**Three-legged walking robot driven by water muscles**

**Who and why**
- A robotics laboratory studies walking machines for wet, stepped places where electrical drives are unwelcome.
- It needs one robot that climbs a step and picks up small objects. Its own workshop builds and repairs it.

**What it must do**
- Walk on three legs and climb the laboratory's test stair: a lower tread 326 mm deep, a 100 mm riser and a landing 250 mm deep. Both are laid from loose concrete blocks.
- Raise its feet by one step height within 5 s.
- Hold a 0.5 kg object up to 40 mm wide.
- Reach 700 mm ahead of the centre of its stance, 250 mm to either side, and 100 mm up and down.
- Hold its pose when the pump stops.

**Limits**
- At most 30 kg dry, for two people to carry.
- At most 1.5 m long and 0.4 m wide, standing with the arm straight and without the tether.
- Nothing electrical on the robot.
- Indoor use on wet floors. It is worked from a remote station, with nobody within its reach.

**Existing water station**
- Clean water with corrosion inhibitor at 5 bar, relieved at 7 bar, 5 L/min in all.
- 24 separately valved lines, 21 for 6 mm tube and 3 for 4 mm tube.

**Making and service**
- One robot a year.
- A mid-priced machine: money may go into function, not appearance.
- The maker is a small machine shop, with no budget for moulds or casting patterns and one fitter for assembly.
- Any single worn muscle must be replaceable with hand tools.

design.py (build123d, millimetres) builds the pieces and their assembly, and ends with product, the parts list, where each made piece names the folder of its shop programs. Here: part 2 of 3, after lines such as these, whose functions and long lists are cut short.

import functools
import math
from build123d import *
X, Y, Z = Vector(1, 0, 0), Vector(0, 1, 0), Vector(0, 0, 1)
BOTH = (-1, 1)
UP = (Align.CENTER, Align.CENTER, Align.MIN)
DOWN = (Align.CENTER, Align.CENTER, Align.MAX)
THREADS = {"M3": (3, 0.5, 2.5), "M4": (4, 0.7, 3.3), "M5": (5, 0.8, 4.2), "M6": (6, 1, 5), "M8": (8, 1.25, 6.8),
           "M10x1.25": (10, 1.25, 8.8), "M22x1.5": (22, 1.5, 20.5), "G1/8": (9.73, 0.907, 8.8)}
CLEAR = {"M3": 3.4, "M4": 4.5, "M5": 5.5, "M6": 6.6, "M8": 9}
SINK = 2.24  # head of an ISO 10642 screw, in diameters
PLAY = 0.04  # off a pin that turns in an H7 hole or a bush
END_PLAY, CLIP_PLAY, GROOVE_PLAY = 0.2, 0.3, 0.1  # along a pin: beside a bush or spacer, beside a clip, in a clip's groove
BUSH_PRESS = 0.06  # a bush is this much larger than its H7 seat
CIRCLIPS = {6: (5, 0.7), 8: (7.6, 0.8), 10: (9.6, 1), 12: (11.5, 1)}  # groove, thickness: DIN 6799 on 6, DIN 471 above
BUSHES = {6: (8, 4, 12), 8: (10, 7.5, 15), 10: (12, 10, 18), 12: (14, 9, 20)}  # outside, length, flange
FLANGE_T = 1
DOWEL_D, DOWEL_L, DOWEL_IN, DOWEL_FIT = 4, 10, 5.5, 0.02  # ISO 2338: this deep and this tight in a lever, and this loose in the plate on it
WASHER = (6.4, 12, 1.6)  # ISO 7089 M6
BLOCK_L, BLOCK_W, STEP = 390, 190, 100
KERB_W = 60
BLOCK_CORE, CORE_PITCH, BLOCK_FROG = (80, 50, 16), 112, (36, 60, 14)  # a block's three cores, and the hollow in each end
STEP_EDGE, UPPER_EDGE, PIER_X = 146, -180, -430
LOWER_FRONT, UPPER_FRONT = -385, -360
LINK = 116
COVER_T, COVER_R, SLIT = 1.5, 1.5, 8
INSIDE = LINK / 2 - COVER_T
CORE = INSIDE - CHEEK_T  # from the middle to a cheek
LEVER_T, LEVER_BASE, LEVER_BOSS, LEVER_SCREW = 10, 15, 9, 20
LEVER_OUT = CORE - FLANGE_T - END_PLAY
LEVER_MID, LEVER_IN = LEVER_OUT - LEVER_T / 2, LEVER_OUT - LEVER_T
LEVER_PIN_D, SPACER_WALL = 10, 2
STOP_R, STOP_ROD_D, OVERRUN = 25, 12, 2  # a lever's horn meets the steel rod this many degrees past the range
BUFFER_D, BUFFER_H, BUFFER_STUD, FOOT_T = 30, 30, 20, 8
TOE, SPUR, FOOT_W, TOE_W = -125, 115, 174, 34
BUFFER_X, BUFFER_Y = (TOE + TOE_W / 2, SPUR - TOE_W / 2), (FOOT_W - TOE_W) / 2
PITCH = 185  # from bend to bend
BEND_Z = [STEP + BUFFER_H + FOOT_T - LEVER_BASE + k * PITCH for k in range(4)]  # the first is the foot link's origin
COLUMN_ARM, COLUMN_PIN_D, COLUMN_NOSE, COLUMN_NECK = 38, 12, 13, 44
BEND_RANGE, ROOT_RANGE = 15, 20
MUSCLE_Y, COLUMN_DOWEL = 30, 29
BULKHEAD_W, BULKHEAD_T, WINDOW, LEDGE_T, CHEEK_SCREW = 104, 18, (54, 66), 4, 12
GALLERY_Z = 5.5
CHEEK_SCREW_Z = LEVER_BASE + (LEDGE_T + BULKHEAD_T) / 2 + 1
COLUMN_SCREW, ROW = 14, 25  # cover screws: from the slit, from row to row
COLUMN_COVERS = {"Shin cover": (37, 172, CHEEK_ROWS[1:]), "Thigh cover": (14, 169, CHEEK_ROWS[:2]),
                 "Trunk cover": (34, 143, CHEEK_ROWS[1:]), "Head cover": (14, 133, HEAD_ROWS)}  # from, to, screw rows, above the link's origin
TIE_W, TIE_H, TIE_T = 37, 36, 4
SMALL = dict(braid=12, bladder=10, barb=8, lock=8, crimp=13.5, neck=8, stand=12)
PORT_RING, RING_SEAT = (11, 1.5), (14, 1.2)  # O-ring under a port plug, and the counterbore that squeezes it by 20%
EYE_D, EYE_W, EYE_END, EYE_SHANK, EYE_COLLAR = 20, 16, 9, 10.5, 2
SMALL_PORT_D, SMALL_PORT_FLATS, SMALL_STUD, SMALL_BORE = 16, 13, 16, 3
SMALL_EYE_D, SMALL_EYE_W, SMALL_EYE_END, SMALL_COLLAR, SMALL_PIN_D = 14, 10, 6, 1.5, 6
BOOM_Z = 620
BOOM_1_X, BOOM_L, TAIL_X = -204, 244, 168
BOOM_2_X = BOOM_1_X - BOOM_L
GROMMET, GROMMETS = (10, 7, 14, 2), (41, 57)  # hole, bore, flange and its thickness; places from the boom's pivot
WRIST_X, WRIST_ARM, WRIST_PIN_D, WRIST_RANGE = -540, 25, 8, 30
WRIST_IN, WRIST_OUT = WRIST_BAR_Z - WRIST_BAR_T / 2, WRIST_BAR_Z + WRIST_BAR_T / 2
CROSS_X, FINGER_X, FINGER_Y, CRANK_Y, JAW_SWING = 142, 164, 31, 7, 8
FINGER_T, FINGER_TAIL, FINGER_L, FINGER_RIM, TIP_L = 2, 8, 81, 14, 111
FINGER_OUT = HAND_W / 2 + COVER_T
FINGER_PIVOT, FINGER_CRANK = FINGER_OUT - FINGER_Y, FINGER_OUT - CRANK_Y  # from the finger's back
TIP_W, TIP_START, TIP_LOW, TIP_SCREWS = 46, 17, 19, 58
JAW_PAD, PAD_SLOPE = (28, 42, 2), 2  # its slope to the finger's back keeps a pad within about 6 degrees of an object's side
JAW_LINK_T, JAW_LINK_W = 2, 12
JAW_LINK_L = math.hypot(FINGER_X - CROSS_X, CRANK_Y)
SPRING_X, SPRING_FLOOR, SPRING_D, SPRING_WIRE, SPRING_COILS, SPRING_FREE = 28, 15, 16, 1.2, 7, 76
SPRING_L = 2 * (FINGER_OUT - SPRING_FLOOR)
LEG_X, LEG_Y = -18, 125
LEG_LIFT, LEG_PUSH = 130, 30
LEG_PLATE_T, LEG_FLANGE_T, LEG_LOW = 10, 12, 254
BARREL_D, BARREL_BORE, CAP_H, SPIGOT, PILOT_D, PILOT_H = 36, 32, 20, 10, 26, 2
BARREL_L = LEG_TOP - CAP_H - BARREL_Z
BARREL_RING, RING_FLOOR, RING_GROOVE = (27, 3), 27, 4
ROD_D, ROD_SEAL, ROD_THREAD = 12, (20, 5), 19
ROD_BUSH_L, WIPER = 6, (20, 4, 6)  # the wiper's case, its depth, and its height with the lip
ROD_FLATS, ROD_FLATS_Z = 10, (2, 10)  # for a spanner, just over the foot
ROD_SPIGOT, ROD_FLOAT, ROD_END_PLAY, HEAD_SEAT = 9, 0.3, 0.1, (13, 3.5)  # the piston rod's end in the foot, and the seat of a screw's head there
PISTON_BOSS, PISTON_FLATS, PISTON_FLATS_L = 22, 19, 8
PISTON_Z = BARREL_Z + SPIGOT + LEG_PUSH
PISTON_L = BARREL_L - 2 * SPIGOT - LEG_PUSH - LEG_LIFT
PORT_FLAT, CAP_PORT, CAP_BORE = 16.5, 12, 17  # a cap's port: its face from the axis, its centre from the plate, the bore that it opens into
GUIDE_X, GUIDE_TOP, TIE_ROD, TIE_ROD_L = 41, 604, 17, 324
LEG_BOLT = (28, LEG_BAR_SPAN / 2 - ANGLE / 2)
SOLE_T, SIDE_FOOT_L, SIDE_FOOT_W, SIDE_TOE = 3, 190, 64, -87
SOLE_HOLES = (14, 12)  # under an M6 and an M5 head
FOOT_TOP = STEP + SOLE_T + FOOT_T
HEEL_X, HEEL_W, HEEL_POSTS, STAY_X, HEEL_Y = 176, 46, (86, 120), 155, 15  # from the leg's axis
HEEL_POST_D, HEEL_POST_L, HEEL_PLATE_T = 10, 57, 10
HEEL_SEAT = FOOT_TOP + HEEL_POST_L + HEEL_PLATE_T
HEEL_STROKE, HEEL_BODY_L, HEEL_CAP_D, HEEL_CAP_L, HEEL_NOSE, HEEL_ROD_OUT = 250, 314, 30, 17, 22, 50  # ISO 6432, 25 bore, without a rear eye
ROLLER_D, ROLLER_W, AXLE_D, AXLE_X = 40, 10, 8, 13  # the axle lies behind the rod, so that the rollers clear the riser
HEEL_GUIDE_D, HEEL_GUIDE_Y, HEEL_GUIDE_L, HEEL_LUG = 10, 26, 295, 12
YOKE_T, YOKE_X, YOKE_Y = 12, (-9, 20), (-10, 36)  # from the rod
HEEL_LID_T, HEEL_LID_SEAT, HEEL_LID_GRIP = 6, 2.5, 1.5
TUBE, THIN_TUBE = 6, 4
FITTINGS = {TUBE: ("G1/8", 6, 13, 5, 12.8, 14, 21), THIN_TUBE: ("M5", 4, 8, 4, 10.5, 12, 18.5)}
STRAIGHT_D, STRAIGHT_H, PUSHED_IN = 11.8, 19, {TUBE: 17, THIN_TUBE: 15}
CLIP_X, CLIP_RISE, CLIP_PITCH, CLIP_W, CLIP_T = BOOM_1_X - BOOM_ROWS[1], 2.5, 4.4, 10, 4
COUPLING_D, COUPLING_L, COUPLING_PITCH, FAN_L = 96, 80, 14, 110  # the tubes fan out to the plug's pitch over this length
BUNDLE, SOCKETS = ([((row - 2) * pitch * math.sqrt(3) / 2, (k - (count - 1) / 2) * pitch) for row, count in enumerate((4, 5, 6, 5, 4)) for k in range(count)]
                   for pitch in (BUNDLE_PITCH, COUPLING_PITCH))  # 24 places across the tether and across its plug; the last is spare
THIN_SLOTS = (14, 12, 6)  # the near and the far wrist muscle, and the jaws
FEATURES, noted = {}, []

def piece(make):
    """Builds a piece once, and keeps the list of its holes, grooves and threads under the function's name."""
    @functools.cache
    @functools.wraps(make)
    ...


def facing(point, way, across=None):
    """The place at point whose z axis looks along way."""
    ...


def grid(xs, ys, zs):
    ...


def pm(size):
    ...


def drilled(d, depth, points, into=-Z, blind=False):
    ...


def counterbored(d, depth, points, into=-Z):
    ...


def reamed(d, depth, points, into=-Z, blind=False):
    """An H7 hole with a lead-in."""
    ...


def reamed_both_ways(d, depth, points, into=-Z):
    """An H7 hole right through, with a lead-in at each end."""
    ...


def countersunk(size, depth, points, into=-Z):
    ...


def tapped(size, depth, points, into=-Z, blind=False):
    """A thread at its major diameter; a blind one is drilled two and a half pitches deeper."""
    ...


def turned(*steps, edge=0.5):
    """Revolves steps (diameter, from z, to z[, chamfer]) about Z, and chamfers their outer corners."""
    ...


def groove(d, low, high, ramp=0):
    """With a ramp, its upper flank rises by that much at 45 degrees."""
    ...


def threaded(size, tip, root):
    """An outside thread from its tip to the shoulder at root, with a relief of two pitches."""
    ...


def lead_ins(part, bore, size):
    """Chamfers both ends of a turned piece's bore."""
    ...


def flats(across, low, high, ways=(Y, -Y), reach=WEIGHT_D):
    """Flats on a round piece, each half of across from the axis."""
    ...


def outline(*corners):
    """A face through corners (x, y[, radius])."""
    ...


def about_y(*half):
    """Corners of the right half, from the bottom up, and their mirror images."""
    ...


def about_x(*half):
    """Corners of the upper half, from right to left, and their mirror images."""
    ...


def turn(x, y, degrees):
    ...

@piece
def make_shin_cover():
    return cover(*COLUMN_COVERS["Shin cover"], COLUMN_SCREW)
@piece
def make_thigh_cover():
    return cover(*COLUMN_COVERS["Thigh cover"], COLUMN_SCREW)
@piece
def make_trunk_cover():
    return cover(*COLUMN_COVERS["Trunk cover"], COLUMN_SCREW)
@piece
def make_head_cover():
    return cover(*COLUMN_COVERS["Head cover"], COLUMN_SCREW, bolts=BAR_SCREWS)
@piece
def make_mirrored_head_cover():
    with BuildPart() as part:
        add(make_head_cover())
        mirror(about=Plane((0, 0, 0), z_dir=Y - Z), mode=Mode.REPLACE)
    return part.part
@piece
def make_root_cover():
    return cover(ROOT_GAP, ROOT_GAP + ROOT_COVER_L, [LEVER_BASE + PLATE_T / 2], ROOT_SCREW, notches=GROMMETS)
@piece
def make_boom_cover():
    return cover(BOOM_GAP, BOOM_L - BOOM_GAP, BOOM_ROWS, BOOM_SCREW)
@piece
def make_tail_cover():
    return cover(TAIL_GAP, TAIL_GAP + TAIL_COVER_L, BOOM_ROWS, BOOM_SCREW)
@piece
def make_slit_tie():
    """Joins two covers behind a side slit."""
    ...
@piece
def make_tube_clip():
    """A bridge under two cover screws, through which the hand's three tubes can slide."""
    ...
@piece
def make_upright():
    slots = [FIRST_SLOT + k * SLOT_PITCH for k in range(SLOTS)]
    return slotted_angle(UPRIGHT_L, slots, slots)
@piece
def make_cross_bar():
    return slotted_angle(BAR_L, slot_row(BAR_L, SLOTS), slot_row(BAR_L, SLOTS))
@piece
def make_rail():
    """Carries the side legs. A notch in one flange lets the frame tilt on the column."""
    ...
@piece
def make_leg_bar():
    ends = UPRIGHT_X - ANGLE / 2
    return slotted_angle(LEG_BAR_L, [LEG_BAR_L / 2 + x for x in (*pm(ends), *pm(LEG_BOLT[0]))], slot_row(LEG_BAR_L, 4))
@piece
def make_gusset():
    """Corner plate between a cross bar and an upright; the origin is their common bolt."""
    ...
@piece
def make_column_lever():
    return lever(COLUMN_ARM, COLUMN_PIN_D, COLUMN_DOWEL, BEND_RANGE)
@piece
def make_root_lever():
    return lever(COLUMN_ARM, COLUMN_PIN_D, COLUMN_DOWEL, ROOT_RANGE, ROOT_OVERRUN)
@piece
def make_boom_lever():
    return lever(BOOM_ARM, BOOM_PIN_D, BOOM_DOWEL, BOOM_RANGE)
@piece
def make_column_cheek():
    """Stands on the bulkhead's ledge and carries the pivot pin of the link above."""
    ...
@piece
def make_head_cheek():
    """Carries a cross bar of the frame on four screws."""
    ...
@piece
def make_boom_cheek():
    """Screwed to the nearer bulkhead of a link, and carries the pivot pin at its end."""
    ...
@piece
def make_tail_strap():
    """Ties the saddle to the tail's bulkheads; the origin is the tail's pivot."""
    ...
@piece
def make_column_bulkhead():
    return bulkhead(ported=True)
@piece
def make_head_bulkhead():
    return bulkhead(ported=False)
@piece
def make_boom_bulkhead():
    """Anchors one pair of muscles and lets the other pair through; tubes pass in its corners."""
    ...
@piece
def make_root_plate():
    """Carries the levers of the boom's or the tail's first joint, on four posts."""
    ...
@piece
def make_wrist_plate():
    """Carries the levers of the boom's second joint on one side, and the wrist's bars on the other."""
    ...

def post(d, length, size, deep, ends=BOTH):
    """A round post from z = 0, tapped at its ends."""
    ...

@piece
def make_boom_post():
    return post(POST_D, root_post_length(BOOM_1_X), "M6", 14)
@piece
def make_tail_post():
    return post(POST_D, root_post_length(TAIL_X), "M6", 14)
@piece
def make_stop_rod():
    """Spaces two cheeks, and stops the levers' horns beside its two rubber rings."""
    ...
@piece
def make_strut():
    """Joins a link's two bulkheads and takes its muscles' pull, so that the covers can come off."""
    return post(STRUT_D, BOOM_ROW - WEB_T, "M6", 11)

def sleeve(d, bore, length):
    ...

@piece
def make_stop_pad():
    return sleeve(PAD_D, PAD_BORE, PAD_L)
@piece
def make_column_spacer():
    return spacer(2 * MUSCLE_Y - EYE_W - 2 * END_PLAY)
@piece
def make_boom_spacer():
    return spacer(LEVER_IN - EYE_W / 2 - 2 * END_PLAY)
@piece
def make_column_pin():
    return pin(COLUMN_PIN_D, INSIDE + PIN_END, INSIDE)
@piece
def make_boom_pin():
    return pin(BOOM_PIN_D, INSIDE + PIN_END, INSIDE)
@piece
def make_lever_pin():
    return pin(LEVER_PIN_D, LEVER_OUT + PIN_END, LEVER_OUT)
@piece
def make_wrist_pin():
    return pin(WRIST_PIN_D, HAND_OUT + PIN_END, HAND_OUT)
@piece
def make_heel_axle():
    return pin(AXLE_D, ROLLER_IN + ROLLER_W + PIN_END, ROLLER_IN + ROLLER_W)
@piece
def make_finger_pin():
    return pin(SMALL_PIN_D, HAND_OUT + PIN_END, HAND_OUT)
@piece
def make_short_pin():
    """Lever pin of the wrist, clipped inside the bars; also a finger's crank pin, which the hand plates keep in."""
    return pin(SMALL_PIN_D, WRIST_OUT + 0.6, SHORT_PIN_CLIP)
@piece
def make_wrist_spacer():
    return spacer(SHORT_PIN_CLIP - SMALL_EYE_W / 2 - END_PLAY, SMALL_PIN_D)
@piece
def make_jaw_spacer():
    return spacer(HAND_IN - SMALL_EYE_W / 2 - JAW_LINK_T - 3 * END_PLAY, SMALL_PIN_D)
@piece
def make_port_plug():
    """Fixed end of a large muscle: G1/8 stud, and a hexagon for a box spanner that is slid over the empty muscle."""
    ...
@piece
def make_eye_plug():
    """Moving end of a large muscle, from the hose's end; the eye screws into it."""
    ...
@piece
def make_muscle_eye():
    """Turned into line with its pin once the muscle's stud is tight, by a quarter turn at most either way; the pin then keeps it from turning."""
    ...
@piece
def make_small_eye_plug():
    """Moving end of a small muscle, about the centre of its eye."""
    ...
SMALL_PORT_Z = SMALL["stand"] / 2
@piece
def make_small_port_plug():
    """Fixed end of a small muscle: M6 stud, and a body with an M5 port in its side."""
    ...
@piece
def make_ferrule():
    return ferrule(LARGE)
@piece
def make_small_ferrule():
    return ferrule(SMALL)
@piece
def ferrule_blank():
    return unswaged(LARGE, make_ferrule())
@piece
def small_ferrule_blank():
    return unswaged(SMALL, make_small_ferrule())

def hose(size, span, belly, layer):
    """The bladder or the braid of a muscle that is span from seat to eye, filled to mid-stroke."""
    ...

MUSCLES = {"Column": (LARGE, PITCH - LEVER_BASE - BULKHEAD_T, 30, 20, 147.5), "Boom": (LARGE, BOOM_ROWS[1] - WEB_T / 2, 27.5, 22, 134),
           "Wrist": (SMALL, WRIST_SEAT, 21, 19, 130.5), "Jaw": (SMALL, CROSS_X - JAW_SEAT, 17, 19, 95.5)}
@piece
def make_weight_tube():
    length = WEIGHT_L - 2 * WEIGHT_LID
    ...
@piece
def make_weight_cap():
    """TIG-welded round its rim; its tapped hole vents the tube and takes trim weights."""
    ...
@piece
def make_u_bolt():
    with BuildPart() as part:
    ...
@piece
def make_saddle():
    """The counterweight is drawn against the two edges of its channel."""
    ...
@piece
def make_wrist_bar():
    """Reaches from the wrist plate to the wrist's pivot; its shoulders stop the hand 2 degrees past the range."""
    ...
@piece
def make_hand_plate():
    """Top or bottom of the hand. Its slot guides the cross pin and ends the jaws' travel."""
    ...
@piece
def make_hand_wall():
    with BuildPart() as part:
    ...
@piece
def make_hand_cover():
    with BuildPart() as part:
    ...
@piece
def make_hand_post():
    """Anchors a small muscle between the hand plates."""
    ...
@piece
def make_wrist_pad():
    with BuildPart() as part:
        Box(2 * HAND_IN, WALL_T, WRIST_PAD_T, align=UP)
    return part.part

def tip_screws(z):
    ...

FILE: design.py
@piece
def make_finger():
    """A channel whose back is on z = 0; its flanges carry the pivot and the crank."""
    half, ear = WRIST_OUT, JAW_LINK_W / 2
    with BuildPart() as part:
        extrude(Plane.YZ.offset(-FINGER_TAIL) * about_y((half, 0, 2 * FINGER_T), (half, FINGER_OUT), (half - FINGER_T, FINGER_OUT), (half - FINGER_T, FINGER_T, FINGER_T)),
                FINGER_TAIL + FINGER_L, dir=X)
        extrude(Plane.XZ * outline((-FINGER_TAIL, 0), (FINGER_L, 0), (FINGER_L, FINGER_RIM, 3), (34, FINGER_RIM, 10), (ear, FINGER_CRANK + ear, 5), (-FINGER_TAIL, FINGER_CRANK + ear, 5)),
                half, both=True, mode=Mode.INTERSECT)
        with Locations(*tip_screws(0)):
            Hole(CLEAR["M3"] / 2)
        for s in BOTH:
            reamed(BUSHES[SMALL_PIN_D][0], FINGER_T, [(0, s * half, FINGER_PIVOT)], Y * -s)
            reamed(SMALL_PIN_D, FINGER_T, [(0, s * half, FINGER_CRANK)], Y * -s)
    return part.part


def grip_face(x, under=0):
    """Height of the gripping face above the finger's back; the two faces meet at the pads' ends when the jaws are shut."""
    a, b, end = math.radians(JAW_SWING), math.radians(PAD_SLOPE), FINGER_L + JAW_PAD[0] + 0.1
    return FINGER_PIVOT + FINGER_Y / math.cos(a) - end * math.tan(a) + (end - x) * math.tan(b) - under / math.cos(b)


@piece
def make_finger_tip():
    pad = JAW_PAD[2]
    with BuildPart() as part:
        extrude(Plane.XZ * outline((TIP_START, FINGER_T), (FINGER_L + 0.5, FINGER_T), (FINGER_L + 0.5, 0), (TIP_L, 0, 18), (TIP_L, grip_face(TIP_L, pad)),
                                   (FINGER_L - 3, grip_face(FINGER_L - 3, pad)), (FINGER_L - 10, TIP_LOW, 4), (TIP_START, TIP_LOW, 2)), TIP_W / 2, both=True)
        with BuildSketch(Plane.XY.offset(-1)):
            add(about_x((TIP_L, TIP_W / 2, 12), (TIP_START, TIP_W / 2, 2)))
        extrude(amount=FINGER_OUT, mode=Mode.INTERSECT)
        counterbored(SPRING_D + 1, TIP_LOW - SPRING_FLOOR, [(SPRING_X, 0, TIP_LOW)])  # seat of the return spring
        with Locations((TIP_SCREWS - 2, 0, 6)):
            Box(28, 14, FINGER_OUT, align=UP, mode=Mode.SUBTRACT)
        with Locations(*tip_screws(FINGER_T)):
            Cylinder(1.15, 10, align=UP, mode=Mode.SUBTRACT)  # pilots of the tapping screws
    return part.part


@piece
def make_jaw_pad():
    with BuildPart() as part:
        extrude(about_x((JAW_PAD[0], JAW_PAD[1] / 2, 10), (0, JAW_PAD[1] / 2, 2)), JAW_PAD[2])
    return part.part


@piece
def make_jaw_link():
    """From the cross pin to a finger's crank."""
    with BuildPart() as part:
        with BuildSketch():
            with Locations((JAW_LINK_L / 2, 0)):
                SlotCenterToCenter(JAW_LINK_L, JAW_LINK_W)
        extrude(amount=JAW_LINK_T)
        reamed(SMALL_PIN_D, JAW_LINK_T, grid((0, JAW_LINK_L), [0], [JAW_LINK_T]))
    return part.part


@piece
def make_jaw_spring():
    return sleeve(SPRING_D, SPRING_D - 2 * SPRING_WIRE, SPRING_L)


# Feet and side legs

@piece
def make_centre_foot():
    gap = FOOT_W / 2 - TOE_W
    with BuildPart() as part:
        with BuildSketch():
            add(about_x((CORE + 12, gap, 8), (SPUR, gap, 10), (SPUR, FOOT_W / 2, 14), (TOE, FOOT_W / 2, 14), (TOE, gap, 10), (-CORE - 12, gap, 8)))
            RectangleRounded(*WINDOW, 10, mode=Mode.SUBTRACT)
        extrude(amount=FOOT_T)
        tapped("M5", FOOT_T, grid(pm(LEVER_SCREW), pm(LEVER_MID), [FOOT_T]))
        drilled(CLEAR["M8"], FOOT_T, grid(BUFFER_X, pm(BUFFER_Y), [FOOT_T]))
        drilled(CLEAR["M6"], FOOT_T, grid(pm(CORE + 12), pm(BUFFER_Y), [FOOT_T]))  # hold-down holes
    return part.part


SIDE_HEEL = SIDE_TOE + SIDE_FOOT_L
HOLD_DOWNS = (SIDE_TOE + 14, HEEL_POSTS[0] - 22), pm(SIDE_FOOT_W / 2 - 12)


def side_foot_outline():
    tail = STEP_EDGE - LEG_X
    return about_x((tail, HEEL_W / 2, 6), (SIDE_HEEL, HEEL_W / 2, 4), (SIDE_HEEL, SIDE_FOOT_W / 2, 4), (SIDE_TOE, SIDE_FOOT_W / 2, 14))


@piece
def make_side_foot():
    """Drawn sole up: every screw is sunk in from below. Its holes leave the three rods free to find their bushes."""
    with BuildPart() as part:
        extrude(side_foot_outline(), FOOT_T)
        drilled(CLEAR["M6"], FOOT_T, grid(pm(GUIDE_X), [0], [FOOT_T]))
        drilled(ROD_SPIGOT + 2 * ROD_FLOAT, FOOT_T, [(0, 0, FOOT_T)])
        counterbored(*HEAD_SEAT, grid((-GUIDE_X, 0, GUIDE_X), [0], [FOOT_T]))
        countersunk("M5", FOOT_T, grid((*HEEL_POSTS, STAY_X), pm(HEEL_Y), [FOOT_T]))
        drilled(CLEAR["M6"], FOOT_T, grid(*HOLD_DOWNS, [FOOT_T]))
    return part.part


@piece
def make_sole():
    """Open under each screw, so that the foot comes off with its sole on."""
    with BuildPart() as part:
        extrude(side_foot_outline(), SOLE_T)
        with Locations(*grid((-GUIDE_X, 0, GUIDE_X), [0], [0]), *grid(*HOLD_DOWNS, [0])):
            Hole(SOLE_HOLES[0] / 2)
        with Locations(*grid((*HEEL_POSTS, STAY_X), pm(HEEL_Y), [0])):
            Hole(SOLE_HOLES[1] / 2)
    return part.part


@piece
def make_leg_top_plate():
    """Drawn with the cylinder's side up."""
    t = LEG_PLATE_T
    with BuildPart() as part:
        extrude(about_x((GUIDE_X + 12, 12, 8), (LEG_BOLT[0] + 7, LEG_BOLT[1] + 9, 6), (-LEG_BOLT[0] - 7, LEG_BOLT[1] + 9, 6), (-GUIDE_X - 12, 12, 8)), t)
        counterbored(PILOT_D, PILOT_H, [(0, 0, t)])
        reamed(BUSHES[ROD_D][0], t, grid(pm(GUIDE_X), [0], [t]))
        tapped("M5", t, grid(pm(TIE_ROD), pm(TIE_ROD), [t]))
        tapped("M6", t, grid(pm(LEG_BOLT[0]), pm(LEG_BOLT[1]), [t]))
    return part.part


@piece
def make_leg_flange():
    """Carries the bushes of the guide rods and of the piston rod; that one lies between the rod seal and a wiper."""
    t, (outside, _, flange) = LEG_FLANGE_T, BUSHES[ROD_D]
    with BuildPart() as part:
        extrude(about_x((GUIDE_X + 11, 8, 8), (TIE_ROD + 6, TIE_ROD + 7, 8), (-TIE_ROD - 6, TIE_ROD + 7, 8), (-GUIDE_X - 11, 8, 8)), t)
        counterbored(PILOT_D, PILOT_H, [(0, 0, t)])
        counterbored(flange + 0.4, PILOT_H + FLANGE_T, [(0, 0, t)])
        reamed(outside, t, grid((-GUIDE_X, 0, GUIDE_X), [0], [0]), Z)
        reamed(outside, t - PILOT_H - FLANGE_T, [(0, 0, t - PILOT_H - FLANGE_T)])
        counterbored(*WIPER[:2], [(0, 0, 0)], Z)
        drilled(CLEAR["M5"], t, grid(pm(TIE_ROD), pm(TIE_ROD), [t]))
    return part.part


@piece
def make_leg_barrel():
    with BuildPart() as part:
        turned((BARREL_D, 0, BARREL_L), edge=0.3)
        Hole(BARREL_BORE / 2)
        lead_ins(part, BARREL_BORE, 1)
    return part.part


def leg_cap(gland):
    """End of a leg cylinder, from its plate: pilot, body with a G1/8 port, spigot with an O-ring."""
    top, port = CAP_H + SPIGOT, CAP_PORT
    with BuildPart() as part:
        turned((PILOT_D - 0.1, 0.1 - PILOT_H, 0), (BARREL_D, 0, CAP_H, 0.3), (BARREL_BORE - 0.15, CAP_H, top, 1))
        groove(RING_FLOOR, CAP_H + (SPIGOT - RING_GROOVE) / 2, CAP_H + (SPIGOT + RING_GROOVE) / 2)
        drilled(CAP_BORE, top - port + 5, [(0, 0, top)], blind=True)
        if gland:
            drilled(ROD_D + 0.3, top + PILOT_H - 0.1, [(0, 0, top)])
            counterbored(ROD_SEAL[0], ROD_SEAL[1] + 0.5, [(0, 0, 0.1 - PILOT_H)], Z)
        flats(2 * PORT_FLAT, 3, CAP_H, ways=[Y])
        tapped("G1/8", 7.5, [(0, PORT_FLAT, port)], -Y, blind=True)
    return part.part


@piece
def make_leg_head():
    return leg_cap(gland=False)


@piece
def make_leg_gland():
    return leg_cap(gland=True)


PISTON_RING_Z = PISTON_L - PISTON_FLATS_L - 8
SPIGOT_L = FOOT_T - HEAD_SEAT[1] + ROD_END_PLAY


@piece
def make_leg_piston():
    """Long, so that it guides the rod and ends the 160 mm stroke on the caps."""
    boss = PISTON_L - PISTON_FLATS_L
    with BuildPart() as part:
        turned((PISTON_BOSS, 0, 2), (BARREL_BORE - 0.3, 2, boss, 1), (PISTON_BOSS, boss, PISTON_L))
        groove(RING_FLOOR, PISTON_RING_Z - RING_GROOVE / 2, PISTON_RING_Z + RING_GROOVE / 2)
        tapped("M8", ROD_THREAD + 2, [(0, 0, 0)], Z, blind=True)
        flats(PISTON_FLATS, boss, PISTON_L)
    return part.part


@piece
def make_piston_rod():
    """Its spigot floats in the foot: the screw's washer seats on the spigot, not on the plate."""
    length = PISTON_Z - FOOT_TOP
    with BuildPart() as part:
        turned((ROD_SPIGOT, -SPIGOT_L, 0, 0.3), (ROD_D - PLAY, 0, length), (THREADS["M8"][0], length, length + ROD_THREAD, 1))
        threaded("M8", length + ROD_THREAD, length)
        tapped("M6", 14, [(0, 0, -SPIGOT_L)], Z, blind=True)
        flats(ROD_FLATS, *ROD_FLATS_Z)
    return part.part


@piece
def make_guide_rod():
    with BuildPart() as part:
        add(post(ROD_D - 2 * PLAY, GUIDE_TOP - FOOT_TOP, "M6", 14, ends=[-1]))
        flats(ROD_FLATS, *ROD_FLATS_Z)
    return part.part


@piece
def make_heel_post():
    return post(HEEL_POST_D, HEEL_POST_L, "M5", 12)


STAY_L = HEEL_SEAT + HEEL_BODY_L - HEEL_LID_GRIP - FOOT_TOP


@piece
def make_heel_stay():
    return post(HEEL_POST_D, STAY_L, "M5", 12)


@piece
def make_heel_plate():
    """Its lug holds the bush of the heel's guide; it is turned over for the near leg."""
    t, front, back, half, lug = HEEL_PLATE_T, HEEL_POSTS[0] - 9, HEEL_X + 19, HEEL_W / 2, HEEL_GUIDE_Y + HEEL_LUG
    with BuildPart() as part:
        with BuildSketch():
            add(outline((front, -half, 6), (back, -half, 16), (back, lug, 16), (HEEL_X - HEEL_LUG, lug, 10), (HEEL_X - HEEL_LUG, half, 3), (front, half, 6)))
            with Locations((HEEL_X, 0)):
                Circle(THREADS["M22x1.5"][0] / 2 + 0.2, mode=Mode.SUBTRACT)  # nose of an ISO 6432 cylinder
        extrude(amount=t)
        drilled(CLEAR["M5"], t, grid(HEEL_POSTS, pm(HEEL_Y), [t]))
        drilled(HEEL_POST_D + 0.2, t, grid([STAY_X], pm(HEEL_Y), [t]))
        reamed_both_ways(BUSHES[HEEL_GUIDE_D][0], t, [(HEEL_X, HEEL_GUIDE_Y, t)])
    return part.part


@piece
def make_heel_lid():
    """Steadies the top of the heel cylinder on the two stays; drawn with its seat up."""
    t = HEEL_LID_T
    with BuildPart() as part:
        extrude(about_x((HEEL_X + 19, HEEL_W / 2 - 2, 18), (STAY_X - 7, HEEL_W / 2 - 2, 5)), t)
        counterbored(HEEL_CAP_D + 0.5, HEEL_LID_SEAT, [(HEEL_X, 0, t)])
        drilled(CLEAR["M5"], t, grid([STAY_X], pm(HEEL_Y), [t]))
    return part.part


@piece
def make_heel_yoke():
    """Screws onto the heel cylinder's rod, and carries the guide and the axle; it is turned over for the near leg."""
    t, wide = YOKE_T, YOKE_Y[1] - YOKE_Y[0]
    with BuildPart() as part:
        with BuildSketch():
            with Locations((YOKE_X[0], YOKE_Y[0])):
                Rectangle(YOKE_X[1] - YOKE_X[0], wide, align=Align.MIN)
        extrude(amount=t)
        tapped("M10x1.25", t, [(0, 0, t)])
        drilled(CLEAR["M5"] + 0.5, t, [(0, HEEL_GUIDE_Y, t)])  # the guide is screwed tight where its bush puts it
        reamed_both_ways(AXLE_D, wide, [(AXLE_X, YOKE_Y[1], t / 2)], -Y)
    return part.part


@piece
def make_heel_guide():
    """Keeps the rollers running straight, as the cylinder's rod is free to turn."""
    with BuildPart() as part:
        add(post(HEEL_GUIDE_D - 2 * PLAY, HEEL_GUIDE_L, "M5", 12, ends=[-1]))
        flats(HEEL_GUIDE_D - 2, *ROD_FLATS_Z)
    return part.part


@piece
def make_heel_roller():
    with BuildPart() as part:
        turned((ROLLER_D, 0, ROLLER_W), edge=1)
        drilled(AXLE_D + 0.1, ROLLER_W, [(0, 0, ROLLER_W)])
    return part.part


# Bought pieces

def hexagon(across, height):
    with BuildSketch() as shape:
        RegularPolygon(across / 2, 6, major_radius=False)
    return extrude(shape.sketch, height, mode=Mode.PRIVATE)


def make_screw(standard, d, length):
    """ISO 4762 cap, ISO 7380 button, ISO 10642 countersunk or ISO 4026 set screw."""
    wide, high = {"ISO4762": {4: (7, 4), 5: (8.5, 5)}, "ISO7380": {3: (5.7, 1.65), 4: (7.6, 2.2), 5: (9.5, 2.75), 6: (10.5, 3.3)},
                  "TAPPING": {2.9: (5.5, 2.4)}}.get(standard, {}).get(d, (d, 0))
    key = {2.9: 2, 3: 2, 4: 2.5, 5: 3, 6: 4}[d] + (standard == "ISO4762") * (d - 3) / 2 - (standard == "ISO4026")
    head = {"ISO4762": [(d / 2, 0), (wide / 2, 0), (wide / 2, high - 0.4), (wide / 2 - 0.4, high)],
            "ISO10642": [(d / 2, (1 - SINK) * d / 2), (SINK * d / 2, 0)], "ISO4026": [(d / 2, 0)]}.get(standard)
    with BuildPart() as screw:
        with BuildSketch(Plane.XZ):
            with BuildLine():
                shank = [(0, high), (0, -length), (0.4 * d, -length), (d / 2, 0.1 * d - length)]
                if head:
                    Polyline(*shank, *head, close=True)
                else:
                    Polyline((0.4 * d, high), *shank, (d / 2, 0), (wide / 2, 0), (wide / 2, 0.15 * high))
                    RadiusArc((wide / 2, 0.15 * high), (0.4 * d, high), -0.6 * wide)
            make_face()
        revolve(axis=Axis.Z)
        with Locations((0, 0, high - 0.45 * d)):
            add(hexagon(key, d), mode=Mode.SUBTRACT)
    return screw.part


def make_nut(d, across, height, overall=0):
    """A hexagon nut; with an overall height, the ISO 7040 kind with a nylon ring."""
    with BuildPart() as nut:
        add(hexagon(across, height))
        if overall:
            with Locations((0, 0, height)):
                Cone(0.47 * across, 0.4 * across, overall - height, align=UP)
        Hole(d / 2)
    return nut.part


def make_tie_rod():
    with BuildPart() as rod:
        Cylinder(THREADS["M5"][0] / 2, TIE_ROD_L, align=DOWN)
    return rod.part


def make_dowel():
    with BuildPart() as dowel:
        turned((DOWEL_D, 0, DOWEL_L), edge=0.4)
    return dowel.part


def make_coupling():
    """Keyed plug with a locking ring. Each way has a push-in collar at z = 0, and a valve that shuts when the plug is drawn; it lies on the floor."""
    body, collar, nose = COUPLING_D - 10, 2.5, COUPLING_L - 20
    with BuildPart() as plug:
        turned((body, collar, 30, 1), (COUPLING_D, 30, nose, 2), (body, nose, COUPLING_L, 1))
        for slot, socket in enumerate(SOCKETS):
            tube = THIN_TUBE if slot in THIN_SLOTS else TUBE
            with Locations(socket):
                Cylinder(tube / 2 + 2, collar, align=UP)
                Cylinder(tube / 2 + 0.1, PUSHED_IN[tube], align=UP, mode=Mode.SUBTRACT)
                Cylinder(tube / 3, COUPLING_L, align=UP, mode=Mode.SUBTRACT)
            with Locations((*socket, COUPLING_L)):
                Cylinder(4, 14, align=DOWN, mode=Mode.SUBTRACT)  # takes the station's nipple
        with Locations((body / 2, 0, nose)):
            Box(6, 6, COUPLING_L - nose - 2, align=UP)
    return plug.part


def make_o_ring(bore, cord):
    with BuildPart() as ring:
        Torus((bore + cord) / 2, cord / 2)
    return ring.part


def make_bush(d, length):
    outside, _, flange = BUSHES[d]
    with BuildPart() as bush:
        turned((outside + BUSH_PRESS, FLANGE_T - length, 0), (flange, 0, FLANGE_T, 0))
        Hole(d / 2)
    return bush.part


def make_circlip(d):
    root, thick = CIRCLIPS[d]
    with BuildPart() as ring:
        with BuildSketch():
            with Locations((0, 0.3)):
                Circle(root / 2 + 1.3)
            with Locations((0, -0.3 * root)):
                Rectangle(0.8 * d, d, align=(Align.CENTER, Align.MAX))
            Circle(root / 2 + 3.3, mode=Mode.INTERSECT)
            Circle(root / 2, mode=Mode.SUBTRACT)
            Rectangle(0.25 * d, d, align=(Align.CENTER, Align.MAX), mode=Mode.SUBTRACT)
            with Locations(*[(x, -root / 2 - 1.2) for x in pm(0.265 * d)]):
                Circle(0.065 * d, mode=Mode.SUBTRACT)
        extrude(amount=thick)
    return ring.part


def make_e_clip(d):
    root, thick = CIRCLIPS[d]
    with BuildPart() as ring:
        with BuildSketch():
            Circle(1.1 * root)
            Circle(root / 2, mode=Mode.SUBTRACT)
            Rectangle(0.82 * root, 2 * root, align=(Align.CENTER, Align.MAX), mode=Mode.SUBTRACT)
        extrude(amount=thick)
    return ring.part


def mouth(tube, elbow):
    """Where the tube leaves a fitting; an elbow takes it from +x."""
    outlet, reach = FITTINGS[tube][-2:]
    return facing((reach, 0, outlet), X) if elbow else Pos(0, 0, STRAIGHT_H)


def make_fitting(tube, elbow):
    """Push-in fitting, from its seat."""
    size, stud, across, high, body, outlet, reach = FITTINGS[tube]
    length = reach if elbow else STRAIGHT_H
    with BuildPart() as fitting:
        add(hexagon(across, high))
        Cylinder(THREADS[size][0] / 2, stud, align=DOWN)
        if elbow:
            with Locations((0, 0, high)):
                Cylinder(body / 2 - 0.4, outlet - high, align=UP)
        with Locations(mouth(tube, elbow) * Pos(0, 0, -2.5)):
            Cylinder((body if elbow else STRAIGHT_D) / 2, length - 2.5 + body / 2 * elbow, align=DOWN)
        with Locations(mouth(tube, elbow)):
            Cylinder(tube / 2 + 2, 2.5, align=DOWN)  # release collar
            Cylinder(tube / 2 + 0.1, PUSHED_IN[tube], align=DOWN, mode=Mode.SUBTRACT)
            Cylinder(tube / 3, length + 1, align=DOWN, mode=Mode.SUBTRACT)
        with Locations((0, 0, -stud)):
            Cylinder(0.3 * tube, stud + outlet, align=UP, mode=Mode.SUBTRACT)
    return fitting.part


def make_rod_seal():
    """Drawn free: its lips stand 0.3 into the rod and the pocket."""
    r, w, h, lip = ROD_D / 2, (ROD_SEAL[0] - ROD_D) / 2, ROD_SEAL[1], 0.3
    with BuildPart() as seal:
        with BuildSketch(Plane.XZ):  # heel, outer lip, the open U, inner lip
            Polygon((r + 0.2, 0), (r + w - 0.2, 0), (r + w + lip, 0.8 * h), (r + w - 0.5, h), (r + 0.7 * w, h), (r + w / 2, 0.55 * h), (r + 0.3 * w, h), (r + 0.5, h), (r - lip, 0.8 * h), align=None)
        revolve(axis=Axis.Z)
    return seal.part


def make_wiper():
    """Its case lies above z = 0. Drawn free: its lip stands 0.2 into the rod."""
    r, (outside, deep, high) = ROD_D / 2, WIPER
    case = (outside + BUSH_PRESS) / 2
    with BuildPart() as wiper:
        with BuildSketch(Plane.XZ):
            Polygon((r - 0.2, deep - high), (r + 0.6, deep - high), (r + 2.2, 0), (case, 0), (case, deep - 0.4), (case - 0.4, deep), (r + 1, deep), (r + 1, 1), align=None)
        revolve(axis=Axis.Z)
    return wiper.part


HEEL_PORTS = (-HEEL_CAP_L / 2, HEEL_CAP_L / 2 - HEEL_BODY_L)
HEEL_PORT_Y = HEEL_CAP_D / 2 - 1.5


def make_heel_cylinder():
    """From its shoulder; the rod points to +z, the ports to +y."""
    with BuildPart() as body:
        turned((HEEL_CAP_D, -HEEL_BODY_L, HEEL_CAP_L - HEEL_BODY_L), (26.5, HEEL_CAP_L - HEEL_BODY_L, -HEEL_CAP_L), (HEEL_CAP_D, -HEEL_CAP_L, 0), (THREADS["M22x1.5"][0], 0, HEEL_NOSE, 1))
        with Locations((0, 0, -HEEL_BODY_L / 2)):
            Cylinder(12.5, HEEL_BODY_L - 2 * HEEL_CAP_L, mode=Mode.SUBTRACT)
        with Locations((0, 0, -HEEL_CAP_L)):
            Cylinder(5.05, HEEL_CAP_L + HEEL_NOSE, align=UP, mode=Mode.SUBTRACT)
        for z in HEEL_PORTS:
            flats(2 * HEEL_PORT_Y, z - 8, z + 8, ways=[Y])
            counterbored(THREADS["G1/8"][0], 7.5, [(0, HEEL_PORT_Y, z)], -Y)
    return body.part


def make_heel_rod():
    low = HEEL_CAP_L - HEEL_BODY_L
    with BuildPart() as rod:
        turned((24.9, low, -HEEL_CAP_L - HEEL_STROKE), (10, -HEEL_CAP_L - HEEL_STROKE, HEEL_ROD_OUT))
    return rod.part


def make_buffer():
    with BuildPart() as foot:
        turned((BUFFER_D, -BUFFER_H, 0, 2), (THREADS["M8"][0], 0, BUFFER_STUD))
    return foot.part


def make_grommet():
    """The sheet lies under z = 0."""
    hole, bore, flange, lip = GROMMET
    with BuildPart() as grommet:
        turned((flange, -COVER_T - lip, -COVER_T), (hole, -COVER_T, 0), (flange, 0, lip))
        Hole(bore / 2)
    return grommet.part


def make_block():
    """Hollow concrete block, laid flat."""
    with BuildPart() as block:
        Box(BLOCK_W, BLOCK_L, STEP, align=UP)
        with BuildSketch(Plane.YZ):
            with Locations((0, STEP / 2)), GridLocations(CORE_PITCH, 1, 3, 1):
                RectangleRounded(*BLOCK_CORE)
            with Locations(*[(y, STEP / 2) for y in pm(BLOCK_L / 2)]):
                RectangleRounded(*BLOCK_FROG)
        extrude(amount=BLOCK_W / 2, both=True, mode=Mode.SUBTRACT)
    return block.part


def make_kerb():
    with BuildPart() as kerb:
        Box(KERB_W, BLOCK_L, STEP, align=UP)
        chamfer(kerb.edges().filter_by(Axis.Y), 5)
    return kerb.part


# Piece list

ALLOY, SHEET = "aluminium 6061-T6", "aluminium 5052-H32"
STAINLESS, PIN_STEEL, SPRING_STEEL = "stainless steel 304", "stainless steel 420", "stainless spring steel 301"
SATIN, BLACK, WHITE = "#c4c7c4 anodised aluminium", "#1c1d1f anodised aluminium", "white paint"
MADE = {
    (SHEET, SATIN): ["Shin cover", "Thigh cover", "Trunk cover", "Head cover", "Mirrored head cover", "Root cover", "Boom cover", "Tail cover", "Hand cover", "Finger"],
    (ALLOY, SATIN): ["Column cheek", "Head cheek", "Boom cheek", "Tail strap", "Slit tie", "Wrist plate", "Wrist bar", "Hand plate", "Hand post", "Saddle",
                     "Centre foot", "Side foot", "Leg top plate", "Leg flange", "Leg head", "Leg gland", "Boom post", "Tail post",
                     "Strut", "Heel post", "Heel stay", "Heel plate", "Heel lid", "Heel yoke"],
    (ALLOY, BLACK): ["Column bulkhead", "Head bulkhead", "Boom bulkhead", "Column lever", "Root lever", "Boom lever", "Root plate", "Hand wall"],
    ("structural steel S355", WHITE): ["Upright", "Cross bar", "Rail", "Leg bar", "Gusset"],
    (PIN_STEEL, "stainless steel"): ["Column pin", "Boom pin", "Lever pin", "Wrist pin", "Finger pin", "Short pin", "Heel axle"],
    (STAINLESS, "stainless steel"): ["Ferrule", "Small ferrule", "Stop rod", "Piston rod", "Guide rod", "Heel guide", "Leg barrel", "Weight tube", "Weight cap", "U bolt", "Jaw link"],
    (SPRING_STEEL, "stainless steel"): ["Jaw spring"],
    ("brass C360", "nickel"): ["Port plug", "Eye plug", "Muscle eye", "Small port plug", "Small eye plug"],
    ("acetal (POM)", "black plastic"): ["Column spacer", "Boom spacer", "Wrist spacer", "Jaw spacer", "Leg piston"],
    ("acetal (POM)", "#8f928c plastic"): ["Heel roller"],
    ("rubber EPDM", "black rubber"): ["Stop pad", "Wrist pad", "Jaw pad", "Sole"],
    ("PA12", "#9a9c98 plastic"): ["Finger tip"],
    ("PA12", "black plastic"): ["Tube clip"],
}
PUSH_INS = {"Straight fitting": (TUBE, False, 14), "Elbow": (TUBE, True, 13), "Small elbow": (THIN_TUBE, True, 5)}  # tube, elbow, grams
shapes, pieces = {}, {}


def thread(male, size, start, end):
    return {"male": male, "d": THREADS[size][0], "pitch": THREADS[size][1], "from": list(Vector(start)), "to": list(Vector(end))}


def threads_of(features):
    listed = []
    for f in features:
        if f["kind"] == "tap":
            listed.append(thread(False, f["size"], f["at"], Vector(f["at"]) + Vector(f["into"]) * f["thread"]))
        elif f["kind"] == "thread":
            listed.append(thread(True, f["size"], Z * f["tip"], Z * f["end"]))
        elif f["kind"] == "stud":
            listed.append(thread(True, f["size"], f["tip"], f["end"]))
    return listed


def buy(name, shape, sold_as, **sheet):
    shapes[name], pieces[name] = shape, {"bought": sold_as, **sheet}

def list_pieces():
    for (material, finish), names in MADE.items():
        for name in names:
            folder = name.lower().replace(" ", "_")
            shapes[name] = globals()["make_" + folder]()
            pieces[name] = {"folder": folder, "material": material, "finish": finish, "threads": threads_of(FEATURES["make_" + folder])}
    for name in ("Ferrule", "Small ferrule"):
        pieces[name].update(finish="blackened stainless steel", set=True)
    bright = dict(material=STAINLESS, finish="stainless steel")
    # A screw that goes into a tapped hole is set in medium threadlocker; every other has a self-locking nut.
    for kind, standard, sizes in (("Button screw", "ISO7380", ((3, 6), (3, 10), (4, 6), (4, 12), (4, 16), (4, 20), (5, 16), (5, 20), (6, 10), (6, 12), (6, 20), (6, 25))),
                                  ("Cap screw", "ISO4762", ((4, 16), (5, 20), (5, 25), (5, 30))), ("Gallery plug", "ISO4026", ((6, 6),)),
                                  ("Sunk screw", "ISO10642", ((4, 12), (5, 16)))):
        for d, length in sizes:
            buy(f"{kind} M{d}x{length}", make_screw(standard, d, length), f"{standard} M{d}x{length}", **bright)
    buy("Tapping screw", make_screw("TAPPING", 2.9, 9.5), "TAPPING 2.9x9.5", **bright)
    for d, *sizes in ((5, 8, 4.7, 6.2), (6, 10, 5.2, 7), (8, 13, 6.8, 9.2)):
        buy(f"Nut M{d}", make_nut(d, *sizes), f"ISO7040 M{d}", **bright)
    buy("Washer M6", sleeve(WASHER[1], WASHER[0], WASHER[2]), "ISO7089 M6", **bright)
    buy("Dowel", make_dowel(), f"ISO2338 {DOWEL_D}x{DOWEL_L}", **bright)
    buy("Rod nut", make_nut(10, 16, 5), "ISO4035 M10x1.25", **bright)
    buy("Nose nut", make_nut(22, 27, 8), "cylinder nose nut M22 x 1.5", grams=16, threads=[thread(False, "M22x1.5", (0, 0, 0), (0, 0, 8))], **bright)
    buy("Tie rod", make_tie_rod(), f"ROD M5x{TIE_ROD_L}", **bright)
    buy("E-clip", make_e_clip(SMALL_PIN_D), "DIN6799 5", material=SPRING_STEEL, finish="stainless steel")
    for d in (8, 10, 12):
        buy(f"Circlip {d} mm", make_circlip(d), f"shaft circlip DIN 471 {d} x {CIRCLIPS[d][1]}, stainless", material=SPRING_STEEL, finish="stainless steel", grams=0.04 * d, flexible=True)
    for name, d, length in (*[(f"Bush {d} mm", d, BUSHES[d][1]) for d in BUSHES], ("Rod bush", ROD_D, ROD_BUSH_L)):
        outside, _, flange = BUSHES[d]
        buy(name, make_bush(d, length), f"flanged plain bush {d} x {outside} x {length}, flange {flange}, plastic", material="acetal (POM)", finish="dark grey plastic", grams=0.065 * d)
    for name, size in (("Port O-ring", PORT_RING), ("Barrel O-ring", BARREL_RING)):
        buy(name, make_o_ring(*size), f"ORING {size[0]}x{size[1]}", material="rubber EPDM", finish="black rubber")
    buy("Rod seal", make_rod_seal(), "hydraulic rod seal 12 x 20 x 5, u-cup, for water", material="rubber NBR", finish="black rubber", grams=1)
    buy("Rod wiper", make_wiper(), "rod wiper 12 x 20 x 4/6, press-in, stainless case", material="rubber NBR", finish="black rubber", grams=2.5)
    for name, (tube, elbow, grams) in PUSH_INS.items():
        size, stud = FITTINGS[tube][:2]
        buy(name, make_fitting(tube, elbow), f"push-in {'swivel elbow' if elbow else 'fitting'} {size}, {tube} mm tube, for water, 10 bar", material="brass", finish="nickel", grams=grams,
            threads=[thread(True, size, (0, 0, 0), (0, 0, -stud))])
    for kind, (size, span, belly, angle, cut) in MUSCLES.items():  # hose by the metre, cut to length; the plugs and ferrules that make it a muscle are made here
        sold_as = f"McKibben actuator hose {size['braid']} mm, EPDM bladder {size['bladder']} x {size['barb']} in polyester braid at {angle} degrees, 10 bar, cut {cut} long"
        for layer, material, density in (("bladder", "rubber EPDM", 1.15), ("braid", "polyester fabric", 0.7)):
            shape = hose(size, span, belly, layer)
            buy(f"{kind} {layer}", shape, sold_as, material=material, finish="black rubber", grams=round(shape.volume * density / 1000, 1))
    heel = f"round cylinder ISO 6432 25 x {HEEL_STROKE}, double acting, for water, 245 N at 5 bar"
    buy("Heel cylinder", make_heel_cylinder(), heel, grams=290, **bright,
        threads=[thread(True, "M22x1.5", (0, 0, 0), (0, 0, HEEL_NOSE)), *[thread(False, "G1/8", (0, HEEL_PORT_Y, z), (0, HEEL_PORT_Y - 7.5, z)) for z in HEEL_PORTS]])
    buy("Heel rod", make_heel_rod(), heel, grams=230, threads=[thread(True, "M10x1.25", Z * (HEEL_ROD_OUT - 22), Z * HEEL_ROD_OUT)], **bright)
    buy("Rubber foot", make_buffer(), f"rubber foot with stud {BUFFER_D} x {BUFFER_H}, M8 x {BUFFER_STUD}, 38 kg", material="rubber EPDM", finish="black rubber", grams=38,
        threads=[thread(True, "M8", (0, 0, 0), (0, 0, BUFFER_STUD))])
    buy("Grommet", make_grommet(), "rubber grommet for a 10 mm hole, 10 x 7, 1.5 mm panel", material="rubber EPDM", finish="black rubber", grams=0.6)
    buy("Tether plug", make_coupling(), "multi-tube coupling, 24 self-sealing push-in ways, 21 for 6 mm and 3 for 4 mm tube, keyed, 10 bar", material="acetal (POM)", finish="dark grey plastic", grams=600)
    buy("Step block", make_block(), "hollow concrete block 390 x 190 x 100", material="concrete", finish="#c9cbc0 paint", grams=10000, prop=True)
    buy("Step kerb", make_kerb(), "concrete kerb 390 x 60 x 100", material="concrete", finish="#bdbcab paint", grams=5000, prop=True)


# Assembly. A bench puts copies in their places in the order of the work, and notes their bodies, joins and joints.

places, ports, bodies = {}, {}, {"centre foot": []}
joins, joints, loops, stops, slings, drives, springs, cables = [], [], [], [], [], [], [], []


def point(frame, p=(0, 0, 0)):
    return [round(v, 3) for v in (frame * Pos(Vector(p))).position]


def heading(frame, way):
    return [round(v, 4) for v in (frame * Pos(way)).position - frame.position]


class Bench:
    def __init__(self, name, body, frame=Location()):
        self.name, self.body, self.frame, self.steps = name, body, frame, []

    def at(self, frame, body=None):
        """The same bench, seen from another frame or for another body."""
        other = Bench(self.name, body or self.body, frame)
        other.steps = self.steps
        return other

    def place(self, name, spot, body=None):
        places.setdefault(name, []).append(self.frame * spot)
        bodies.setdefault(body or self.body, []).append(copy := f"{name}-{len(places[name])}")
        return copy

    def put(self, name, spots, way=Z, travel=30, body=None):
        """Puts a copy at each spot; it comes from the side that way points to."""
        copies = [self.place(name, spot, body) for spot in (spots if isinstance(spots, list) else [spots])]
        self.steps.append({"put": copies, "from": heading(self.frame, way), "travel": travel})
        return copies if len(copies) > 1 else copies[0]

    def drive(self, name, points, way, travel=35, across=None, body=None):
        """Screws, nuts, pins and fittings, which come along their own axis."""
        return self.put(name, [facing(p, way, across) for p in points], way, travel, body)

    def port(self, line, name, points, way, across=None):
        """Screws in push-in fittings, and notes where the tubes of that line begin."""
        self.drive(name, points, way, 10, across)
        d, elbow = PUSH_INS[name][:2]
        for place in places[name][-len(points):]:
            ports.setdefault(line, []).append((self.body, d, place * mouth(d, elbow)))

    def take(self, other, way, travel, then=None):
        """Fits what was built on another bench; then is a second move on its way out."""
        moves = {"path": [heading(self.frame, way * travel), heading(self.frame, then)]} if then else {"from": heading(self.frame, way), "travel": travel}
        self.steps += [{"group": other.name, "steps": other.steps}, {"put": ["@" + other.name], **moves}]


def joint(name, kind, on, moves, frame, axis, limits, **more):
    joints.append({"name": name, "type": kind, "on": on, "moves": moves, "at": point(frame), "axis": heading(frame, axis), **({"range": limits} if limits else {}), **more})


def powered(name, by, rated, peak, speed):
    drives.append({"joint": name, "by": list(by), "rated": rated, "peak": peak, "speed": speed})


def side(s, out):
    """A plate that stands beside a joint, with its face outward. In a joint's frame the pin lies along y, the levers towards +z, the muscles towards -z."""
    return facing((0, s * out, 0), Y * s, X * -s)


def build_muscle(name, kind, frame, anchor, moving):
    """Swages a muscle whose eye is at the frame's origin and whose seat lies towards -z; the ferrules close once the plugs are in."""
    size, span = MUSCLES[kind][:2]
    small = size is SMALL
    bench, start, end = Bench(name, anchor, frame), Pos(0, 0, size["stand"] - span), facing((0, 0, -size["neck"]), -Z, X)
    bladder, braid = bench.place(f"{kind} bladder", start), bench.place(f"{kind} braid", start, moving)
    bench.steps.append({"put": [bladder, braid]})
    ring = "Small ferrule" if small else "Ferrule"
    rings = [bench.put(ring, start, -Z, 20), bench.put(ring, end, Z, 20, moving)]
    plugs = [bench.put("Small port plug" if small else "Port plug", Pos(0, 0, -span), -Z, 20),
             bench.put("Small eye plug", facing((0, 0, 0), -Z, X), Z, 20, moving) if small else bench.put("Eye plug", end, Z, 20, moving)]
    if small:
        bench.port("hand", "Small elbow", [(0, SMALL_PORT_FLATS / 2, SMALL_PORT_Z - span)], Y, Z)
    for ring, plug in zip(rings, plugs):
        joins.extend([a, b, "crimp"] for a, b in ((ring, braid), (plug, braid), (plug, bladder)))
    slings.extend([layer, anchor, moving] for layer in (bladder, braid))
    return bench, (bladder, braid), plugs[1]


def hang_muscle(name, kind, frame, anchor, lever_body, stroke):
    """A muscle between its seat on one link and a lever pin of the next."""
    bench, layers, end = build_muscle(name, kind, frame, anchor, name)
    size, span = MUSCLES[kind][:2]
    joint(name, "turn-slide", anchor, name, frame * Pos(0, 0, size["stand"] + size["crimp"] - span), Z, {"slide": [-stroke, stroke], "turn": [-3, 3]}, about=heading(frame, Y))
    loops.append({"between": [name, lever_body], "at": point(frame), "axis": heading(frame, Y)})
    return bench, layers, end


def fit_muscles(bench, name, kind, spots, lever_body):
    """Screws large muscles into their bulkhead, each on an O-ring, and then an eye into each; any muscle fits any port."""
    span = MUSCLES[kind][1]
    bench.put("Port O-ring", [Pos(u, v, -span - RING_SEAT[1] / 2) for u, v in spots], Z, 6)
    for k, (u, v) in enumerate(spots, 1):
        built, layers, end = hang_muscle(f"{name} muscle {k}", kind, bench.frame * Pos(u, v, 0), bench.body, lever_body, 16)
        bench.take(built, Z, 170)
        joins.append([bench.put("Muscle eye", Pos(u, v, 0), Z, 15, built.name), end, "glue"])  # threadlocker
    return layers


def fit_levers(bench, kind, pin_d, dowel, screw, thick):
    """Two bushed levers under the plate that lies on them; their dowels put their holes in line."""
    for s in BOTH:
        one = Bench(f"{bench.name} lever {s + 1}", bench.body, bench.frame)
        eye = one.put(kind, side(s, LEVER_IN))
        joins.append([one.drive(f"Bush {pin_d} mm", [(0, s * LEVER_OUT, 0)], Y * s, 12), eye, "press"])
        joins.extend([peg, eye, "press"] for peg in one.drive("Dowel", grid(pm(dowel), [s * LEVER_MID], [LEVER_BASE - DOWEL_IN]), Z, 10))
        bench.take(one, -Z, 20)
    bench.drive(screw, grid(pm(LEVER_SCREW), pm(LEVER_MID), [LEVER_BASE + thick]), Z)


def fit_cheeks(bench, kind, screw, spots):
    """Two cheeks with the stop rod between them."""
    for s in BOTH:
        bench.put(kind, side(s, CORE), Y * s)
        bench.drive(screw, [(u, s * INSIDE, w) for u, w in spots], Y * s)
        if s < 0:
            rod = Bench(f"stop {len(places.get('Stop rod', [])) + 1}", bench.body, bench.frame)
            rod.put("Stop rod", facing((0, -CORE, -STOP_R), Y))
            for t in BOTH:  # stretched over the rod's end, into its groove
                rod.drive("Stop pad", [(0, t * LEVER_IN, -STOP_R)], Y * t, 15)
            bench.take(rod, Y, 20)
        bench.drive("Sunk screw M5x16", [(0, s * INSIDE, -STOP_R)], Y * s)


def clipped(face):
    """Where the clip outside that face begins."""
    return face + CLIP_PLAY + GROOVE_PLAY / 2


def fit_pins(bench, cheek_body, lever_body, pivot, pin_d, arm, spacer_name, spacer_starts):
    """Closes a joint: the pivot pin, and two lever pins through eyes and spacers."""
    for u in pm(arm):
        bench.put(spacer_name, [facing((u, v, 0), Y) for v in spacer_starts], X * math.copysign(1, u), 40, lever_body)
    for name, d, us, clip, body in ((pivot, pin_d, [0], INSIDE, cheek_body), ("Lever pin", LEVER_PIN_D, pm(arm), LEVER_OUT, lever_body)):
        bench.drive(name, grid(us, [0], [0]), Y, 125, body=body)
        for s in BOTH:
            bench.drive(f"Circlip {d} mm", grid(us, [s * clipped(clip)], [0]), Y * s, 8, X, body)


def corner(k, start):
    """The place of a link's k-th cover, which begins at start along z."""
    return Rot(0, 0, 90 * k) * facing((LINK / 2, LINK / 2, start), -Y, Z)


def fit_covers(bench, name, start, rows, offset, screw, clip=False):
    """Four covers; the tube clip takes the last row of screws on the near side."""
    covers = [bench.put(name, corner(k, start), Vector(*turn(1, 1, 90 * k)).normalized(), 40) for k in range(4)]
    for way in (X, Y, -X, -Y):
        own = rows[:-1] if clip and way == -X else rows
        bench.drive(screw, [way * (LINK / 2) + way.cross(Z) * u + Z * row for u in pm(offset) for row in own], way)
    if clip:
        bench.put("Tube clip", facing((-LINK / 2, 0, rows[-1]), -X, Z), -X, 10)
        bench.drive("Button screw M4x20", grid([-LINK / 2 - CLIP_T], pm(offset), rows[-1:]), -X)
    return covers


def build_stair(floor):
    """Two courses of blocks, laid loose."""
    lower = [("Step kerb", STEP_EDGE - KERB_W / 2), *[("Step block", STEP_EDGE - KERB_W - (k + 0.5) * BLOCK_W) for k in range(2)], *[("Step kerb", PIER_X - k * KERB_W) for k in range(2)]]
    upper = [("Step kerb", UPPER_EDGE - KERB_W / 2), ("Step block", UPPER_EDGE - KERB_W - BLOCK_W / 2)]
    laid = [[[floor.put(name, Pos(x, front + (row + 0.5) * BLOCK_L, z), Z, 110) for row in range(2)] for name, x in course]
            for course, front, z in ((lower, LOWER_FRONT, 0), (upper, UPPER_FRONT, STEP))]
    for row in range(2):
        joins.extend([laid[1][top][row], laid[0][under][row], "rests"] for top, under in ((0, 2), (1, 2), (1, 3)))
    return laid[0]


LINKS = ["centre foot", "thigh", "trunk", "head"]
BENDS = [("lower bend", BEND_RANGE, 10), ("upper bend", BEND_RANGE, 10), ("boom root", ROOT_RANGE, 15)]


def legs(lift, heel):
    return {"near leg": lift, "far leg": lift, "near heel": heel, "far heel": heel}


def build_column(floor, step):
    for k, body in enumerate(LINKS):
        base = Pos(0, 0, BEND_Z[k])
        link = Bench(f"{body} link", body, base)
        if k == 0:
            link.put("Centre foot", Pos(0, 0, LEVER_BASE - FOOT_T))
            feet = link.put("Rubber foot", [Pos(p) for p in grid(BUFFER_X, pm(BUFFER_Y), [LEVER_BASE - FOOT_T])], -Z)
            for n, foot in enumerate(feet):  # the front feet stand on the seam between two blocks, the rear ones on the kerb
                joins.extend([foot, blocks[n % 2], "rests"] for blocks in (step[1:3] if n < 2 else step[:1]))
            link.drive("Nut M8", grid(BUFFER_X, pm(BUFFER_Y), [LEVER_BASE]), Z)
        link.put("Column bulkhead" if k < 3 else "Head bulkhead", Pos(0, 0, LEVER_BASE))
        if k == 0:
            link.drive("Cap screw M5x25", grid(pm(LEVER_SCREW), pm(LEVER_MID), [LEVER_BASE + BULKHEAD_T]), Z)
        else:
            fit_levers(link, "Root lever" if k == 3 else "Column lever", COLUMN_PIN_D, COLUMN_DOWEL, "Cap screw M5x30", BULKHEAD_T)
        if k == 3:
            for s in BOTH:
                link.put("Head cheek", side(s, CORE), Y * s)
                link.drive("Sunk screw M5x16", grid(pm(CHEEK_SCREW), [s * INSIDE], [CHEEK_SCREW_Z]), Y * s)
        else:
            name, swing, speed = BENDS[k]
            top = link.at(Pos(0, 0, BEND_Z[k + 1]))
            for s in BOTH:  # set in thread sealant
                link.drive("Gallery plug M6x6", grid(pm(COLUMN_ARM), [s * CORE], [LEVER_BASE + GALLERY_Z]), Y * s)
            link.port(name, "Straight fitting", grid(pm(COLUMN_ARM), [0], [LEVER_BASE + BULKHEAD_T]), Z)
            layers = fit_muscles(top, name, "Column", [(u, v) for u in pm(COLUMN_ARM) for v in pm(MUSCLE_Y)], LINKS[k + 1])
            fit_cheeks(top, "Column cheek", "Sunk screw M5x16", [(u, CHEEK_SCREW_Z - PITCH) for u in pm(CHEEK_SCREW)])
            # With the side feet down the frame can't move, so the bends have their range once the legs are lifted.
            joint(name, "hinge", body, LINKS[k + 1], top.frame, Y, [-swing, swing], after=legs(LEG_LIFT, 0))
            # Two muscles a side on a 38 mm lever. At 5 bar each pulls 690 N in mid-stroke: 52 N m, and 77 at 7 bar. As they shorten this falls, to 28 N m
            # at 15 degrees and 21 at 20, while the stretched pair, which holds up a leaning column, gives 90 or more.
            powered(name, layers, 50, 77, speed)
        floor.take(link, Z, 80)
        if k:
            fit_pins(floor.at(base), LINKS[k - 1], body, "Column pin", COLUMN_PIN_D, COLUMN_ARM, "Column spacer", [EYE_W / 2 + END_PLAY - MUSCLE_Y])
    for body, z, (name, (start, end, rows)) in zip(LINKS, BEND_Z, COLUMN_COVERS.items()):
        link = floor.at(Pos(0, 0, z), body)
        for s, corners in ((1, (0, 3)), (-1, (1, 2))):
            half = Bench(f"{name} half {s + 1}", body, link.frame)
            half.put("Slit tie", facing((s * (INSIDE - TIE_T), 0, sum(rows) / 2), X * s, Y))
            for k in corners:
                half.put("Mirrored head cover" if body == "head" and k % 2 else name, corner(k, start), X * s)
            half.drive("Button screw M4x6", grid([s * LINK / 2], pm(COLUMN_SCREW), rows), X * s)
            link.take(half, X * s, 70)
        for s in BOTH:  # the cross bars' screws are the head's upper row
            link.drive("Button screw M4x6", grid(pm(COLUMN_SCREW), [s * LINK / 2], rows[:1] if body == "head" else rows), Y * s)


BOOM_1 = facing((BOOM_1_X, 0, BOOM_Z), X, Y)
BOOM_2 = facing((BOOM_2_X, 0, BOOM_Z), -X, Z)
TAIL = facing((TAIL_X, 0, BOOM_Z), -X, Y)
HAND = facing((WRIST_X, 0, BOOM_Z), Z, -X)


def bolt(bench, points, way, grip, travel=12):
    bench.drive("Button screw M6x12", points, way)
    bench.drive("Nut M6", [Vector(p) - way * grip for p in points], -way, travel)
